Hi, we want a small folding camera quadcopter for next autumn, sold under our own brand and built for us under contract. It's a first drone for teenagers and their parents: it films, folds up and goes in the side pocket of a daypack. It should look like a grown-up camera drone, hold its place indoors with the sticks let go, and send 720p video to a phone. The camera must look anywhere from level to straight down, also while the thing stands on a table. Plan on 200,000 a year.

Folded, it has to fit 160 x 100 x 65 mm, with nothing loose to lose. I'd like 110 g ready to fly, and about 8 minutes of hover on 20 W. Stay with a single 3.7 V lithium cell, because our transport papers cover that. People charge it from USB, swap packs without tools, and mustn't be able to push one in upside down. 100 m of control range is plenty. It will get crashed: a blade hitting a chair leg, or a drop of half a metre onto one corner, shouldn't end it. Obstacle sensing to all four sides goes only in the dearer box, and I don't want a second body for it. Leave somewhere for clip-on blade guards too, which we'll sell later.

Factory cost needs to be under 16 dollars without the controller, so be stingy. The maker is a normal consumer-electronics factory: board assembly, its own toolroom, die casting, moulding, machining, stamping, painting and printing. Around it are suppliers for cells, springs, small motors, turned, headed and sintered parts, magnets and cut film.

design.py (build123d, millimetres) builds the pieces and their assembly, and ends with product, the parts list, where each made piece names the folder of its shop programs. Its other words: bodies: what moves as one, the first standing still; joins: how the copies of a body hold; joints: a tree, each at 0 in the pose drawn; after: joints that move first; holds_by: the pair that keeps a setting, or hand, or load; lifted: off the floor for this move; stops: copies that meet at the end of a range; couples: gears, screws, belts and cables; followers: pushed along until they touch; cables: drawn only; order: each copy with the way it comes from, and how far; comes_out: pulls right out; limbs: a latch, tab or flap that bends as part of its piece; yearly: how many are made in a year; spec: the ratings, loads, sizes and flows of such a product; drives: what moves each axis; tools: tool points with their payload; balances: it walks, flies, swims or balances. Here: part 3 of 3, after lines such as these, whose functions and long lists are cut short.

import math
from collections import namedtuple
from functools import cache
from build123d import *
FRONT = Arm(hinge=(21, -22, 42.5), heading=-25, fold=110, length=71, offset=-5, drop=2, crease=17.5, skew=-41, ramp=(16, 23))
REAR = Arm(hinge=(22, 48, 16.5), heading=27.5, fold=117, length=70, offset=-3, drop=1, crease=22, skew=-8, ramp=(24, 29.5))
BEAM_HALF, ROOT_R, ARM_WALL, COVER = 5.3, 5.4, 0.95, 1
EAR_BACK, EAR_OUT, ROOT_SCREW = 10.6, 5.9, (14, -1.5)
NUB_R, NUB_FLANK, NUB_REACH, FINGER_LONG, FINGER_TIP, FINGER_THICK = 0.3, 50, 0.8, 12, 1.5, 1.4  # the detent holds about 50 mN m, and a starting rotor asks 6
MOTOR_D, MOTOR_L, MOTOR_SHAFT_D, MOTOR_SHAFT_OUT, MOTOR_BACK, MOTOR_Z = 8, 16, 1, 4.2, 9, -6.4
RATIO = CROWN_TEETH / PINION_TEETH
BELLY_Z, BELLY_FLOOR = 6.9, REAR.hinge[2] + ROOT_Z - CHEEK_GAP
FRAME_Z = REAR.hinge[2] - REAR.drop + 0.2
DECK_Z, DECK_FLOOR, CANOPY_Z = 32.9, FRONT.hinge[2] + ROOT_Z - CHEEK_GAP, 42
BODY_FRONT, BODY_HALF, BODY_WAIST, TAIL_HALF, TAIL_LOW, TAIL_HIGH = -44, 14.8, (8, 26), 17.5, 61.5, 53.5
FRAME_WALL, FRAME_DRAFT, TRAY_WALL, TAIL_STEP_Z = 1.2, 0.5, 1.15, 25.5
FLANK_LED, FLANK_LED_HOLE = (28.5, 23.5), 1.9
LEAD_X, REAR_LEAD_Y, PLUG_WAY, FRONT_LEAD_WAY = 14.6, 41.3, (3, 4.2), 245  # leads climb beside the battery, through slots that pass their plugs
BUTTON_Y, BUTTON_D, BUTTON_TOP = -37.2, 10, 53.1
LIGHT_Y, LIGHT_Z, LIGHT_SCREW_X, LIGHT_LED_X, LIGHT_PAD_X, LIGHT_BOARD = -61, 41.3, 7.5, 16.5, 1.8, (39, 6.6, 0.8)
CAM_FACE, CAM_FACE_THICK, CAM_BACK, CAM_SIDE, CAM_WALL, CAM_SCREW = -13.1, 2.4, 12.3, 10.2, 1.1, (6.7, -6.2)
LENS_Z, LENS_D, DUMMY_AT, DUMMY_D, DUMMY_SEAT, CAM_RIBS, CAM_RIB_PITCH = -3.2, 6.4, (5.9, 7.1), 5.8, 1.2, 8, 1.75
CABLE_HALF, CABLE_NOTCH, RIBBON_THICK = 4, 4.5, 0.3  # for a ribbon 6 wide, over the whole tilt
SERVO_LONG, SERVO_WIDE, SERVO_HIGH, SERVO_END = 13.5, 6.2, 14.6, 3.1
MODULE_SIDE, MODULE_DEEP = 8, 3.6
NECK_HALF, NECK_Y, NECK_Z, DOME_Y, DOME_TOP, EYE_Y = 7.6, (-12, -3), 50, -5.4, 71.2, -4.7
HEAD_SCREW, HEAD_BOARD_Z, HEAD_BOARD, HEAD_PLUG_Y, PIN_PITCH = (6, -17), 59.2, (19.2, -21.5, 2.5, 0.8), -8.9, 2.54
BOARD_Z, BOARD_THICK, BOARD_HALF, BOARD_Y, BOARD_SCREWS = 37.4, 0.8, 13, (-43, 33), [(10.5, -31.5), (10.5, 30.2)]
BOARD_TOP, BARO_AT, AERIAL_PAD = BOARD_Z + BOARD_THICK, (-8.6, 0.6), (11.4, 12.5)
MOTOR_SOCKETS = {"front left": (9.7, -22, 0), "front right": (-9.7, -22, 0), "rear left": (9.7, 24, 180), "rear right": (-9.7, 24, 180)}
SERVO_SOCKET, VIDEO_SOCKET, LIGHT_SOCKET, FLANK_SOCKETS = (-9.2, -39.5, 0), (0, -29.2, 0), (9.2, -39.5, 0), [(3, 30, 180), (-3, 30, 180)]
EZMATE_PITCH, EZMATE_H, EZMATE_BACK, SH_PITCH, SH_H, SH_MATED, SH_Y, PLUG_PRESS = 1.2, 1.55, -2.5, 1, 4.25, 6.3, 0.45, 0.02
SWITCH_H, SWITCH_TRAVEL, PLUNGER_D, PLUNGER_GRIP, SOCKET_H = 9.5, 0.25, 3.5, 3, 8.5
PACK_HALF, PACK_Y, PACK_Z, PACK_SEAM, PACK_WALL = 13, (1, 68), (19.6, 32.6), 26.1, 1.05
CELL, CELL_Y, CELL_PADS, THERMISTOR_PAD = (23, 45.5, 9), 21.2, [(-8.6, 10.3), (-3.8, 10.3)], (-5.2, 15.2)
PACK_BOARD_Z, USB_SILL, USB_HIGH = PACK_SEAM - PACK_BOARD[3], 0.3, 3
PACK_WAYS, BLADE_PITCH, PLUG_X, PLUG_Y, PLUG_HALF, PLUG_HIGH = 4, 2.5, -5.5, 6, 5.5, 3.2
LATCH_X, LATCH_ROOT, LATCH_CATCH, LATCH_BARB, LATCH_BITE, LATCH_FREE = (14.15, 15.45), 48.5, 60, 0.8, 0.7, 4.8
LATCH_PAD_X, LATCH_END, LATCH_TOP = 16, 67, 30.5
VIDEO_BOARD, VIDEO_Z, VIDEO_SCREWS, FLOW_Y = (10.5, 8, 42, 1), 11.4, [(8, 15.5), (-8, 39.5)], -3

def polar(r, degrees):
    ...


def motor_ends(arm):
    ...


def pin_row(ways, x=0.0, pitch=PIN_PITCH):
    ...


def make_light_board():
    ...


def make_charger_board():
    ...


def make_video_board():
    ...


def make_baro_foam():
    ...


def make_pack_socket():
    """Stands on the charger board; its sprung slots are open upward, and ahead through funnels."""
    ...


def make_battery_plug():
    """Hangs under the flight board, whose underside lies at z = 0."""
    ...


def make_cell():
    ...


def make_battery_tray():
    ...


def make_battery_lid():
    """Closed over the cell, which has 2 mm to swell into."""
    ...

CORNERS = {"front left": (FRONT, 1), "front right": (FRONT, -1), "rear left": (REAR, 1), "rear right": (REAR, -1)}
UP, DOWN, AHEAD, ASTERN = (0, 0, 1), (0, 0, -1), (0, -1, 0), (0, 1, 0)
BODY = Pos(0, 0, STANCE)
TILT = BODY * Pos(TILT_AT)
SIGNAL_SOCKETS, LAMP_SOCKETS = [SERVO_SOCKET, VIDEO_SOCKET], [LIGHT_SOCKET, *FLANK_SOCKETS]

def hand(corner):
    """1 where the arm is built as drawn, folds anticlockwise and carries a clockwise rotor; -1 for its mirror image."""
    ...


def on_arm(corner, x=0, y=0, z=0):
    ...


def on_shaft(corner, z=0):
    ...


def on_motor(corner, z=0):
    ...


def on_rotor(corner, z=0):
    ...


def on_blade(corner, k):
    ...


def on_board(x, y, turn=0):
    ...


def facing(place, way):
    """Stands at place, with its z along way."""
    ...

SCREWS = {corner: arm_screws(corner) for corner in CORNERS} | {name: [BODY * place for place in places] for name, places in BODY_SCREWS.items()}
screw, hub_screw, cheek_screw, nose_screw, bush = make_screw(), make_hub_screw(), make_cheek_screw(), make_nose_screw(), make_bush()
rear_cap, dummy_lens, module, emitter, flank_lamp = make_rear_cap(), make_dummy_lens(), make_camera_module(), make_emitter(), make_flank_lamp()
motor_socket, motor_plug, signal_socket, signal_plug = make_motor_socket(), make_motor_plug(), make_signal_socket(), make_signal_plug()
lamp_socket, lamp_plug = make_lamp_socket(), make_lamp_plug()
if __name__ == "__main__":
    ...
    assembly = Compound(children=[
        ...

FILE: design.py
        on_board(*BARO_AT) * make_baro_foam(),  # Barometer foam-1
        *[on_board(*MOTOR_SOCKETS[c]) * motor_socket for c in CORNERS],  # Motor socket
        *[on_board(*MOTOR_SOCKETS[c]) * motor_plug for c in CORNERS],  # Motor plug
        *[on_board(*place) * signal_socket for place in SIGNAL_SOCKETS],  # Signal socket
        *[on_board(*place) * signal_plug for place in SIGNAL_SOCKETS],  # Signal plug
        *[on_board(*place) * lamp_socket for place in LAMP_SOCKETS],  # Lamp socket
        *[on_board(*place) * lamp_plug for place in LAMP_SOCKETS],  # Lamp plug
        BODY * facing((0, LIGHT_Y, LIGHT_Z), AHEAD) * make_light_board(),  # Light board-1
        *[BODY * Location((side * (TAIL_HALF - FRAME_WALL + 0.06), *FLANK_LED), (0, 0, 90 - side * 90)) * flank_lamp for side in (1, -1)],  # Flank lamp
        BODY * Location((0, 0, VIDEO_Z)) * make_video_board(),  # Video module-1
        BODY * Location((PLUG_X, 0, BOARD_Z)) * make_battery_plug(),  # Battery plug-1
        BODY * make_battery_tray(),  # Battery tray-1
        BODY * make_battery_lid(),  # Battery lid-1
        BODY * Location((0, CELL_Y, PACK_Z[0] + PACK_WALL)) * make_cell(),  # Cell-1
        BODY * Location((0, 0, PACK_BOARD_Z)) * make_charger_board(),  # Charger board-1
        BODY * Location((PLUG_X, 0, PACK_SEAM)) * make_pack_socket(),  # Pack socket-1
        *[place * screw for places in SCREWS.values() for place in places],  # Screw
    ])


# ---------------------------------------------------------------- the product

def copies(piece, *numbers):
    return [f"{piece}-{n}" for n in numbers]


def screws(group):
    names = [g for g, places in SCREWS.items() for _ in places]
    return [f"Screw-{n}" for n, g in enumerate(names, 1) if g == group]


def lead_ends(half):
    """The flight board's sockets, or the plugs that go into them."""
    return [f"{kind} {half}-{n}" for kind, places in (("Motor", MOTOR_SOCKETS), ("Signal", SIGNAL_SOCKETS), ("Lamp", LAMP_SOCKETS)) for n in range(1, len(places) + 1)]


def made(name, material, finish):
    return {name: {"folder": name.lower().replace(" ", "_"), "material": material, "finish": finish}}


def bought(name, sold_as, material, finish, grams):
    return {name: {"bought": sold_as, "material": material, "finish": finish, "grams": grams}}


def xyz(vector):
    return [round(v, 4) + 0.0 for v in vector]


def put(names, way, travel):
    return {"put": [names] if isinstance(names, str) else names, "from": xyz(way), "travel": travel}


def group(name, first, *steps):
    return {"group": name, "steps": [{"put": [first] if isinstance(first, str) else first}, *steps]}


def lead(d, finish, *spots):
    """A cable through (body, place) spots; at each it runs from the one before to the one after."""
    places = [Vector(p) for _, p in spots]
    ways = [((places[min(k + 1, len(places) - 1)] - p).normalized() if k + 1 < len(places) else Vector()) + ((p - places[k - 1]).normalized() if k else Vector()) for k, p in enumerate(places)]
    return {"d": d, "finish": finish, "through": [[body, xyz(p), xyz(way.normalized())] for (body, _), p, way in zip(spots, places, ways)]}


def on_body(x, y, z):
    return xyz((BODY * Pos(x, y, z)).position)


def fixed(*places, side=1):
    return [("body", on_body(side * x, y, z)) for x, y, z in places]


def in_pod(*places):
    return [("camera", (TILT * Pos(place)).position) for place in places]


def motor_pin(corner, pin, out=0, up=0):
    """Where a motor's lead enters its plug. Pin 1 is plus on all four."""
    return (on_board(*MOTOR_SOCKETS[corner]) * Pos(pin_row(2, pitch=EZMATE_PITCH)[pin - 1], EZMATE_BACK - out, EZMATE_H - 0.4 + up)).position


def small_pin(socket, ways, pin):
    """The last two spots of a lead that comes down into an SH plug."""
    x = pin_row(ways, pitch=SH_PITCH)[pin - 1]
    return [("body", (on_board(*socket) * Pos(x, y, z)).position) for y, z in ((SH_Y - 0.6, SH_MATED + 1.7), (SH_Y, SH_MATED))]


def motor_lead(corner, pin):
    """From the motor along the arm, up through the hollow journal, and on to its plug. With plus on red a motor turns its rotor clockwise, on white anticlockwise."""
    arm, side = CORNERS[corner]
    x, y, z = arm.hinge
    s, back = pin_row(2, pitch=0.9)[pin - 1], motor_ends(arm)[1]
    inside = [(back + 0.3, arm.offset + s, MOTOR_Z), (back - 4, arm.offset + s, MOTOR_Z), (22, arm.offset + 2.4 + s, -4.7), (ROOT_SCREW[0], arm.offset + 2.6 + s, -4.4), (6, s - 1.6, -4.2), (2.2, s - 0.5, -4), (0.2, s, -arm.drop - 0.5)]
    if arm is FRONT:
        u, v = polar(1, FRONT_LEAD_WAY)
        way = [(x + r * u - s * v, y + r * v + s * u, z + up) for r, up in ((0, 0.3), (2, 2.4), (5, 2.4))] + [(15, -29 - s, CANOPY_Z + 1.6), (11.5, -29 - s, BOARD_TOP + 3.4)]
    else:
        way = [(x + s, y - 0.2, z + 1.2), (x + s, y - 2.6, z + 2.8), (x - 0.6 + s, y - 5.4 - s, z + 2.6), (TAIL_HALF, REAR_LEAD_Y - s, z + 2.1), (LEAD_X + 0.2, REAR_LEAD_Y - s, z + 4.5),
               (LEAD_X, REAR_LEAD_Y - s, DECK_Z - 3), (LEAD_X, REAR_LEAD_Y - s, DECK_FLOOR + 2), (LEAD_X - 2.6 + s, BOARD_Y[1] + 2.5, BOARD_TOP + 2.6)]
    colours = ("red", "blue") if hand(corner) > 0 else ("white", "black")
    plug = [("body", motor_pin(corner, pin, *step)) for step in ((2.2, 0.7), (0, 0))]
    return lead(0.8, f"{colours[pin - 1]} plastic", *((f"{corner} arm", on_arm(corner, *p).position) for p in inside), *fixed(*way, side=side), *plug)


def up_to_board(x, socket, pin):
    """From the belly up through frame and deck, round the flight board's front edge and down into a plug."""
    over = [(x * 1.15, BUTTON_Y + 2, BOARD_TOP + 8.4)] if socket[1] > BUTTON_Y else []  # past the button's stem
    way = (x, -36, 17), (x, -37, DECK_Z - 2), (x, -39.5, DECK_FLOOR + 1), (x, BOARD_Y[0] - 0.6, BOARD_Z - 1), (x, BOARD_Y[0] - 2.4, BOARD_TOP + 2), (x * 1.15, BOARD_Y[0] - 0.8, BOARD_TOP + 7.6)
    return fixed(*way, *over) + small_pin(socket, 3, pin)


BODY_GREY, ARM_GREY, BLACK = "#4b4a47 paint", "#3a3a39 plastic", "#1c1c1d plastic"
MOTOR = "coreless motor 8 x 16, shaft 1 with knurled end, 3.7 V, 60000 rpm unloaded, 1.8 A at 0.9 mN m"
SERVO = "sub-micro hobby servo 1.7 g with potentiometer and 15-tooth spline, 3.7 V, 0.015 N m"
SWITCH = "tactile switch 6 x 6 x 9.5, surface mount, 1.6 N"
# A rotor lifts 46 g at 9300 rpm, for which its motor takes 2 A at 3.6 V; the front pair carries 55% of the weight, and hovers at 8000 rpm.
# After the drops in cell, plug, shunt, MOSFET and leads, level lift is 1.44 times the weight on a full cell and 1.18 times at 3.7 V. It lands itself at 3.5 V, after 8 minutes.
BLADE_FOLD, MOTOR_RATED, MOTOR_PEAK, MESH_EFFICIENCY, ROTOR_RPM = 100, 0.0009, 0.0016, 0.88, 9300
SHOW_TURNS = 12


def stowed(corner):
    """Before an arm folds, its hub is turned across it and both blades are laid back."""
    skew, first, second = (0, 92, 92) if CORNERS[corner][0] is FRONT else (8, 96, 92)
    across = (on_arm(corner).orientation.Z + hand(corner) * (90 + skew) - on_rotor(corner).orientation.Z + 180) % 360 - 180
    return {f"{corner} rotor": round(-hand(corner) * across, 1), f"{corner} blade 1": hand(corner) * first, f"{corner} blade 2": -hand(corner) * second}


product = {
    "name": "Folding camera quadcopter (toy drone)",
    "yearly": 200000,
    "balances": True,
    "pieces": {
        **made("Canopy", "ABS", BODY_GREY), **made("Deck", "ABS", ARM_GREY), **made("Frame", "ABS", ARM_GREY), **made("Belly", "ABS", ARM_GREY),
        **made("Fascia", "ABS", ARM_GREY), **made("Light guide left", "PC", "white plastic"), **made("Light guide right", "PC", "white plastic"),
        **made("Power button", "ABS", BODY_GREY), **made("Rear cap", "PET", "#6a6763 plastic"),
        **{name: piece for end in ("Front", "Rear") for part in ("arm", "cover") for side in ("left", "right") for name, piece in made(f"{end} {part} {side}", "ABS", ARM_GREY).items()},
        **made("Pinion", "PA6", "white plastic"), **made("Crown gear", "acetal (POM)", "white plastic"), **made("Rotor shaft", "stainless steel 304", "steel"),
        **made("Rotor hub", "ABS", ARM_GREY), **made("Hub cap", "ABS", ARM_GREY), **made("Propeller blade A", "PP", ARM_GREY), **made("Propeller blade B", "PP", ARM_GREY),
        **made("Camera bracket", "ABS", ARM_GREY), **made("Cheek left", "ABS", ARM_GREY), **made("Cheek right", "ABS", ARM_GREY),
        **made("Camera front", "ABS", ARM_GREY), **made("Camera back", "ABS", ARM_GREY), **made("Dummy lens", "PC", "#3a1216 plastic"),
        **made("Head top", "ABS", BODY_GREY), **made("Head base", "ABS", BODY_GREY), **made("Head window", "PC", BLACK),
        **made("Battery tray", "ABS", ARM_GREY), **made("Battery lid", "ABS", ARM_GREY), **made("Barometer foam", "foam", "black foam"),
        **made("Flight board", "FR4", "green"), **made("Light board", "FR4", "green"), **made("Head board", "FR4", "green"), **made("Charger board", "FR4", "green"),
        **bought("Motor can", MOTOR, "steel, nickel plated", "nickel", 3.3), **bought("Motor shaft", MOTOR, "stainless steel", "steel", 0.11),
        **bought("Bush", "sintered bronze bush 1.5 x 4 x 2, flange 5 x 0.5", "sintered bronze", "bronze", 0.165),
        **bought("Tilt servo case", SERVO, "PA6", BLACK, 1.6), **bought("Tilt servo output", SERVO, "acetal (POM)", "white plastic", 0.1),
        **bought("Camera module", "camera module 720p, 8 x 8, with flexible cable", "plastic and glass", BLACK, 0.4),
        **bought("Video module", "Wi-Fi video module for two cameras, 3.7 V 1 W", "FR4", "#1d4f91 plastic", 2.8),
        **bought("Infrared emitter", "LED 3 mm, 940 nm, 1.3 V 0.03 W, formed leads", "epoxy", BLACK, 0.1), **bought("Infrared receiver", "infrared receiver 38 kHz, 2.7 to 5.5 V, black 5 mm dome, three leads", "epoxy", BLACK, 0.25),
        **bought("Flank lamp", "LED 1.8 mm, blue, with leads", "epoxy", "#4a62ff plastic", 0.05),
        **bought("Switch body", SWITCH, "PA6", BLACK, 0.25), **bought("Switch plunger", SWITCH, "acetal (POM)", "grey plastic", 0.09),
        **bought("Head socket", "four-way board socket for square pins, 2.54 mm pitch", "PBT-GF30", BLACK, 0.17), **bought("Head plug", "pin header 1x4, 2.54 mm pitch, 19 mm pins", "PBT-GF30", BLACK, 0.3),
        **bought("Pack socket", "four-way battery socket for blades, 2.5 mm pitch, 7 A a contact", "PBT-GF30", BLACK, 0.6), **bought("Battery plug", "four-way battery blade plug, 2.5 mm pitch, 7 A a blade", "PBT-GF30", BLACK, 0.8),
        **bought("Motor socket", "two-way board socket Molex Pico-EZmate, 3 A", "PA6", "white plastic", 0.04), **bought("Motor plug", "two-way crimp plug Molex Pico-EZmate, 3 A", "PA6", BLACK, 0.03),
        **bought("Signal socket", "three-way board socket JST SH, 1 A", "PA6", "white plastic", 0.07), **bought("Signal plug", "three-way crimp plug JST SH, 1 A", "PBT-GF30", "white plastic", 0.04),
        **bought("Lamp socket", "two-way board socket JST SH, 1 A", "PA6", "white plastic", 0.06), **bought("Lamp plug", "two-way crimp plug JST SH, 1 A", "PBT-GF30", "white plastic", 0.03),
        **bought("Cell", "lithium polymer pouch cell 902345, 3.7 V, 0.85 Ah, 25 C, with protection board and thermistor", "foil pouch, lithium polymer", "silver foil", 18.5),
        "Screw": {"bought": "TAPPING 1.4x5"}, "Hub screw": {"bought": "TAPPING 1.4x4"}, "Cheek screw": {"bought": "TAPPING 1.4x12"}, "Nose screw": {"bought": "TAPPING 1.4x12"},
    },
    "bodies": {
        "body": ["Frame-1"],
        "camera": ["Camera front-1", "Camera back-1", *copies("Dummy lens", 1, 2), "Tilt servo case-1", "Camera module-1", *screws("camera")],
        "head": ["Head base-1", "Head top-1", "Head window-1", "Head board-1", *copies("Infrared emitter", 1, 2, 3, 4), "Infrared receiver-1", "Head plug-1", *screws("head")],
        "battery": ["Battery tray-1", "Battery lid-1", "Cell-1", "Charger board-1", "Pack socket-1"],
        "button": ["Power button-1", "Switch plunger-1"],
    },
    "joins": [
        *[[f"Light guide {side}-1", "Fascia-1", "glue"] for side in ("left", "right")],
        *[[cap, "Canopy-1", "glue"] for cap in copies("Rear cap", 1, 2)],
        *[[lens, "Camera front-1", "glue"] for lens in (*copies("Dummy lens", 1, 2), "Camera module-1")],
        *[[lamp, "Frame-1", "glue"] for lamp in copies("Flank lamp", 1, 2)],
        ["Camera module-2", "Belly-1", "glue"], ["Head window-1", "Head base-1", "glue"], ["Barometer foam-1", "Flight board-1", "glue"],
        *[[part, "Head board-1", "solder"] for part in (*copies("Infrared emitter", 1, 2, 3, 4), "Infrared receiver-1", "Head plug-1")],
        *[[part, "Flight board-1", "solder"] for part in ("Head socket-1", "Switch body-1", "Battery plug-1", *lead_ends("socket"))], ["Pack socket-1", "Charger board-1", "solder"],
        *[[plug, socket, "press"] for plug, socket in zip(lead_ends("plug"), lead_ends("socket"))],
        ["Power button-1", "Switch plunger-1", "press"], ["Tilt servo output-1", "Cheek left-1", "press"],
        ["Battery lid-1", "Battery tray-1", "weld"],  # ultrasonic; the ridge that melts is not drawn
        ["Cell-1", "Battery tray-1", "glue"],  # double-sided tape, which lets the pouch swell
    ],
    "joints": [
        {"name": "tilt", "type": "hinge", "on": "body", "moves": "camera", "at": xyz(TILT.position), "axis": [1, 0, 0], "range": [0, 90]},
        {"name": "button", "type": "slide", "on": "body", "moves": "button", "at": on_body(0, BUTTON_Y, BUTTON_TOP), "axis": DOWN, "range": [0, SWITCH_TRAVEL], "holds_by": ["Switch plunger-1", "Switch body-1"]},
        {"name": "head", "type": "slide", "on": "body", "moves": "head", "at": on_body(0, HEAD_PLUG_Y, NECK_Z), "axis": UP, "range": [0, 14], "comes_out": True, "holds_by": ["Head plug-1", "Head socket-1"]},
        {"name": "battery", "type": "slide", "on": "body", "moves": "battery", "at": on_body(0, PACK_Y[1], PACK_SEAM), "axis": ASTERN, "range": [0, 72], "comes_out": True,
         "after": {"left latch": LATCH_FREE, "right latch": LATCH_FREE}, "holds_by": ["Battery tray-1", "Frame-1"]},
    ],
    "limbs": [{"name": f"{flank} latch", "of": "Battery tray-1", "box": [[min(xs), LATCH_ROOT + 0.3, PACK_Z[0]], [max(xs), LATCH_END + 0.4, LATCH_TOP + 0.3]],
               "at": [side * sum(LATCH_X) / 2, LATCH_ROOT, PACK_SEAM], "axis": [0, 0, side], "range": [0, LATCH_FREE + 0.2]}
              for flank, side in (("left", 1), ("right", -1)) for xs in [(side * (LATCH_X[0] - 0.4), side * (LATCH_PAD_X + 0.8))]],
    "stops": [{"joint": "battery", "at": 0, "between": ["Battery tray-1", "Frame-1"]}],
    "couples": [], "followers": [],
    "drives": [{"joint": "tilt", "by": ["Tilt servo output-1", "Tilt servo case-1"], "rated": 0.007, "peak": 0.015, "speed": 60}],
    "tools": [{"on": "Camera module-1", "at": xyz(TILT.position + (0, CAM_FACE + CAM_FACE_THICK - 1, LENS_Z)), "payload_kg": 0}],

    # Supply: one protected cell, 3.3 to 4.2 V, 21 A; 5 A in hover, 8.8 A at full throttle and 12.5 A at most, through two blades a pole of the battery plug (14 A), which is soldered to the flight board.
    # VBAT feeds the four motors (1.3 to 1.5 A each in hover, 2.1 A at full throttle; a CSD16301Q2, a flyback diode, a shunt and a 3 A socket each) and the nose and flank lights (0.05 A; one MOSFET).
    # The controller reads each shunt in every pulse, holds a motor to 3 A, and stops all four when one stays there for 0.2 s, as a blocked rotor does.
    # AUX, switched from VBAT by an AO3401A, feeds the tilt servo (0.15 A; pulse from the controller), the video module (0.3 A; each camera's ribbon has its own socket) and the divider that watches the cell.
    # A 3.0 V regulator (0.07 A) feeds controller, gyroscope, barometer and radio, and through a second AO3401A and the pins of its plug the head with its emitters and receiver.
    # The power button wakes the controller, which also cuts the motors, AUX and the head; resistors at the gates keep them off in reset. The last two cables are aerials, and end in the open.
    # The cell's three leads and the aerials are soldered. The other wires come with keyed plugs, which pass all their ways.
    "cables": [
        *[motor_lead(corner, pin) for corner in CORNERS for pin in (1, 2)],
        *[lead(0.55, colour, *in_pod((x, SERVO_WIDE / 2, -2.4)), *fixed((x, BODY_FRONT, 13.9), (x - 0.5, -40.5, 12.9), (x - 2.5, -37.2, 13.6)), *up_to_board(x - 4, SERVO_SOCKET, pin))
          for pin, x, colour in ((1, -0.6, "brown plastic"), (2, 0, "red plastic"), (3, 0.6, "orange plastic"))],
        # The ribbon is taped under the servo, close to the tilt axis.
        lead(RIBBON_THICK, "#b5742a plastic", *in_pod((0, CAM_FACE + CAM_FACE_THICK + MODULE_DEEP, -5), (0, -3.5, -3.6), (0, 0, -3.4)),
             *fixed((0, BODY_FRONT, 12.4), (0, -38, 11), (0, -25, 10.5), (0, FLOW_Y, 13.2), (0, VIDEO_BOARD[1] + 1, VIDEO_Z + 1.6))),
        lead(RIBBON_THICK, "#b5742a plastic", *fixed((0, FLOW_Y + MODULE_SIDE / 2, BELLY_FLOOR + 3.1), (0, FLOW_Y + 8, BELLY_FLOOR + 3.4), (0, VIDEO_BOARD[1] + 1, VIDEO_Z - 0.6))),
        *[lead(0.55, colour, *fixed((x - 6.5, VIDEO_BOARD[1] + 6.5, 13.9), (x - 6.5, 8, 14.4), (x - 4, -20, 13), (x + 3, -32, 13.5)), *up_to_board(x + 4.2, VIDEO_SOCKET, pin))
          for pin, x, colour in ((1, -0.6, "black plastic"), (2, 0, "red plastic"), (3, 0.6, "yellow plastic"))],
        *[lead(0.6, colour, *fixed((pole * LIGHT_PAD_X, LIGHT_Y, LIGHT_Z), (pole * LIGHT_PAD_X + 0.5, LIGHT_Y + 5, LIGHT_Z + 0.8), (LIGHT_SOCKET[0] + pole * 0.6 - 1, LIGHT_SOCKET[1] - 5, BOARD_TOP + 8)), *small_pin(LIGHT_SOCKET, 2, pin))
          for pin, pole, colour in ((2, 1, "red plastic"), (1, -1, "black plastic"))],
        *[lead(0.5, colour, *fixed((TAIL_HALF - 2.2, FLANK_LED[0] + s, FLANK_LED[1] + 1.2), (LEAD_X, FLANK_LED[0] - 2 + s, DECK_Z - 2), (LEAD_X, FLANK_LED[0] - 2 + s, BOARD_TOP + 1), (10.5, socket[1] + s, BOARD_TOP + 6.5), (6, socket[1] + 1 + s, BOARD_TOP + 8.2), side=side),
               *small_pin(socket, 2, pin))
          for side, socket in zip((1, -1), FLANK_SOCKETS) for pin, s, colour in ((1, 0.3, "red plastic"), (2, -0.3, "black plastic"))],
        *[lead(d, colour, *(("battery", on_body(u, v, PACK_SEAM + up)) for u, v, up in ((lane, CELL_Y, 2), (lane, min(y + 4.5, CELL_Y - 3), 3.2), (x, y + 0.8, 2.4), (x, y, 0))))
          for (x, y), d, lane, colour in zip((*CELL_PADS, THERMISTOR_PAD), (1.8, 1.8, 0.6), (THERMISTOR_PAD[0] + u for u in (-1.8, 1.8, 0)), ("black plastic", "red plastic", "yellow plastic"))],
        lead(0.6, "white plastic", *fixed((*AERIAL_PAD, BOARD_TOP), (AERIAL_PAD[0] + 0.5, AERIAL_PAD[1] - 1, BOARD_TOP + 4), (AERIAL_PAD[0] + 1, AERIAL_PAD[1] - 6, BOARD_TOP + 7), (AERIAL_PAD[0] + 1.5, AERIAL_PAD[1] - 26, BOARD_TOP + 8))),  # radio aerial
        lead(0.6, "grey plastic", *fixed((8.3, VIDEO_BOARD[1] + 14, VIDEO_Z + VIDEO_BOARD[3]), (9.5, VIDEO_BOARD[1] + 11, 14.4), (11.5, 6, 13.8), (11.5, -8, 12))),  # Wi-Fi aerial
    ],
    "order": [],
    "spec": {"grams": 110, "volts": 3.7, "watts": 20, "run_hours": 0.14, "use": "toy", "rpm": ROTOR_RPM},
}

for n, (corner, (arm, side)) in enumerate(CORNERS.items(), 1):
    end, flank = corner.split()
    shell, cover, holder = f"{end.title()} arm {flank}-1", f"{end.title()} cover {flank}-1", "Deck-1" if arm is FRONT else "Belly-1"
    first = 1 if arm is FRONT else 3
    blades = copies(f"Propeller blade {'A' if hand(corner) > 0 else 'B'}", first, first + 1)
    can, motor_shaft, pinion, gear, shaft, hub, cap, hub_screw = (f"{piece}-{n}" for piece in ("Motor can", "Motor shaft", "Pinion", "Crown gear", "Rotor shaft", "Rotor hub", "Hub cap", "Hub screw"))
    upper_bush, lower_bush = copies("Bush", n, n + len(CORNERS))
    outward, spin = on_motor(corner).z_axis.direction, (0, 0, -hand(corner))
    product["bodies"] |= {f"{corner} arm": [shell, cover, can, upper_bush, lower_bush, *screws(corner)], f"{corner} motor": [motor_shaft, pinion], f"{corner} rotor": [shaft, gear, hub, cap, hub_screw],
                          **{f"{corner} blade {k}": [blade] for k, blade in enumerate(blades, 1)}}
    product["joins"] += [[upper_bush, shell, "press"], [lower_bush, cover, "press"], [pinion, motor_shaft, "press"], [gear, shaft, "press"], [hub, shaft, "press"]]
    # The rear arms fold first, or the front legs would meet them.
    before = {**stowed(f"rear {flank}"), f"rear {flank} fold": REAR.fold} if arm is FRONT else {}
    x, y, _ = arm.hinge
    face, floor, top = x - ROOT_R - 0.1, *((DECK_Z, CANOPY_Z) if arm is FRONT else (BELLY_Z, FRAME_Z))
    product["joints"] += [
        {"name": f"{corner} fold", "type": "hinge", "on": "body", "moves": f"{corner} arm", "at": xyz(on_arm(corner).position), "axis": [0, 0, hand(corner)], "range": [0, arm.fold], "after": before | stowed(corner), "lifted": True, "holds_by": [holder, shell]},
        {"name": f"{corner} rotor", "type": "hinge", "on": f"{corner} arm", "moves": f"{corner} rotor", "at": xyz(on_shaft(corner).position), "axis": spin},
        {"name": f"{corner} motor", "type": "hinge", "on": f"{corner} arm", "moves": f"{corner} motor", "at": xyz(on_motor(corner).position), "axis": xyz(outward * -hand(corner))},
        *[{"name": f"{corner} blade {k + 1}", "type": "hinge", "on": f"{corner} rotor", "moves": f"{corner} blade {k + 1}", "at": xyz(on_blade(corner, k).position), "axis": UP, "range": [-BLADE_FOLD, BLADE_FOLD], "holds_by": "load"} for k in range(2)],
    ]
    product["stops"] += [{"joint": f"{corner} fold", "at": angle, "between": [shell, holder]} for angle in (0, arm.fold)]
    product["couples"] += [{"follows": f"{corner} motor", "drive": f"{corner} rotor", "ratio": RATIO, "between": [pinion, gear]}]
    product["drives"] += [{"joint": f"{corner} rotor", "by": [can, motor_shaft], "rated": round(MOTOR_RATED * RATIO * MESH_EFFICIENCY, 4), "peak": round(MOTOR_PEAK * RATIO * MESH_EFFICIENCY, 4), "speed": ROTOR_RPM * 6}]
    xs = sorted(side * u for u in (face - FINGER_THICK - 0.5, face + NUB_REACH + 0.4))
    product["limbs"] += [{"name": f"{corner} detent", "of": holder, "box": [[xs[0], y - FINGER_LONG + 0.3, floor - 0.2], [xs[1], y + FINGER_TIP + 0.3, top - 0.2]], "at": [side * (face - FINGER_THICK / 2), y - FINGER_LONG, floor], "axis": [0, 0, side], "range": [0, 4.2]}]
    product["followers"] += [{"joint": f"{corner} detent", "between": [f"{corner} detent", shell], "toward": -1}]
    product["order"] += [
        group(f"{corner} motor", [can, motor_shaft], put(pinion, outward, 6)),
        group(f"{corner} gear", shaft, put(gear, DOWN, 12)),
        group(f"{corner} cover", cover, put(lower_bush, UP, 8)),
        group(corner, shell, put(upper_bush, DOWN, 14), put(f"@{corner} gear", DOWN, 20), put(f"@{corner} motor", DOWN, 14), put(f"@{corner} cover", DOWN, 10), put(screws(corner), DOWN, 12),
              put(hub, UP, 6), put(blades, UP, 10), put(cap, UP, 6), put(hub_screw, UP, 6)),
    ]

# The camera hangs on the hull before that is lowered on the belly: its ribbon is plugged into the video module, and the rear motors' plugs are passed up, just before the two meet.
product["order"] += [
    group("frame", "Frame-1", put("Flank lamp-1", (-1, 0, 0), 5), put("Flank lamp-2", (1, 0, 0), 5)),
    group("fascia", "Fascia-1", put(["Light guide left-1", "Light guide right-1"], ASTERN, 12), put("Light board-1", ASTERN, 6)),
    group("deck", "Deck-1", put("@fascia", AHEAD, 14), put(screws("lights"), ASTERN, 8)),
    group("flight board", "Flight board-1", put(["Switch body-1", "Switch plunger-1"], UP, 6), put(["Head socket-1", *lead_ends("socket"), "Barometer foam-1"], UP, 6), put("Battery plug-1", DOWN, 6)),
    group("camera", "Camera front-1", put(copies("Dummy lens", 1, 2), AHEAD, 5), put("Camera module-1", ASTERN, 14), put(["Tilt servo case-1", "Tilt servo output-1"], ASTERN, 8), put("Camera back-1", ASTERN, 8),
          put(screws("camera"), ASTERN, 18), put("Cheek left-1", (1, 0, 0), 10), put("Cheek right-1", (-1, 0, 0), 10)),
    group("head board", "Head board-1", put("Head plug-1", DOWN, 6), put([*copies("Infrared emitter", 1, 2, 3, 4), "Infrared receiver-1"], UP, 6)),
    group("head", "Head base-1", put("@head board", UP, 24), put("Head top-1", UP, 14), put(screws("head"), DOWN, 14), put("Head window-1", AHEAD, 5)),
    group("charger", "Charger board-1", put("Pack socket-1", UP, 5)),
    group("battery", "Battery tray-1", put("@charger", UP, 8), put("Cell-1", UP, 10), put("Battery lid-1", UP, 10)),
    group("hull", "@frame", put("@deck", UP, 12), put(screws("deck"), UP, 16), put("Camera bracket-1", DOWN, 20), put(screws("bracket"), UP, 16), put("@camera", AHEAD, 30), put(copies("Cheek screw", 1, 2), AHEAD, 18)),
    {"put": ["Belly-1"]}, put(["Camera module-2", "Video module-1"], UP, 12), put(screws("video"), UP, 10),
    put(["@rear left", "@rear right"], UP, 16), put("@hull", UP, 24), put(screws("belly"), DOWN, 10), put("@flight board", UP, 18), put(screws("board"), UP, 12),
    put(["@front left", "@front right"], UP, 14), put(lead_ends("plug"), UP, 10), put("Power button-1", UP, 8), put("Canopy-1", UP, 26), put(copies("Rear cap", 1, 2), UP, 4),
    put(screws("tail"), DOWN, 38), put(copies("Nose screw", 1, 2), DOWN, 38), put("@head", UP, 16), put("@battery", ASTERN, 74),
]

rotors = lambda turns: {f"{corner} rotor": 360 * turns for corner in CORNERS}
folded = {name: angle + 360 * SHOW_TURNS * name.endswith("rotor") for corner in CORNERS for name, angle in stowed(corner).items()}
product["show"] = [
    {"light": True, "seconds": 0.3},
    {"move": {**rotors(SHOW_TURNS / 2), "tilt": 90}, "seconds": 1.5, "steady": True},
    {"move": {**rotors(SHOW_TURNS), "tilt": 0}, "seconds": 1.5, "steady": True},
    {"move": folded, "seconds": 0.8},
    {"move": {f"rear {flank} fold": REAR.fold for flank in ("left", "right")}, "seconds": 1},
    {"move": {f"front {flank} fold": FRONT.fold for flank in ("left", "right")}, "seconds": 1},
]
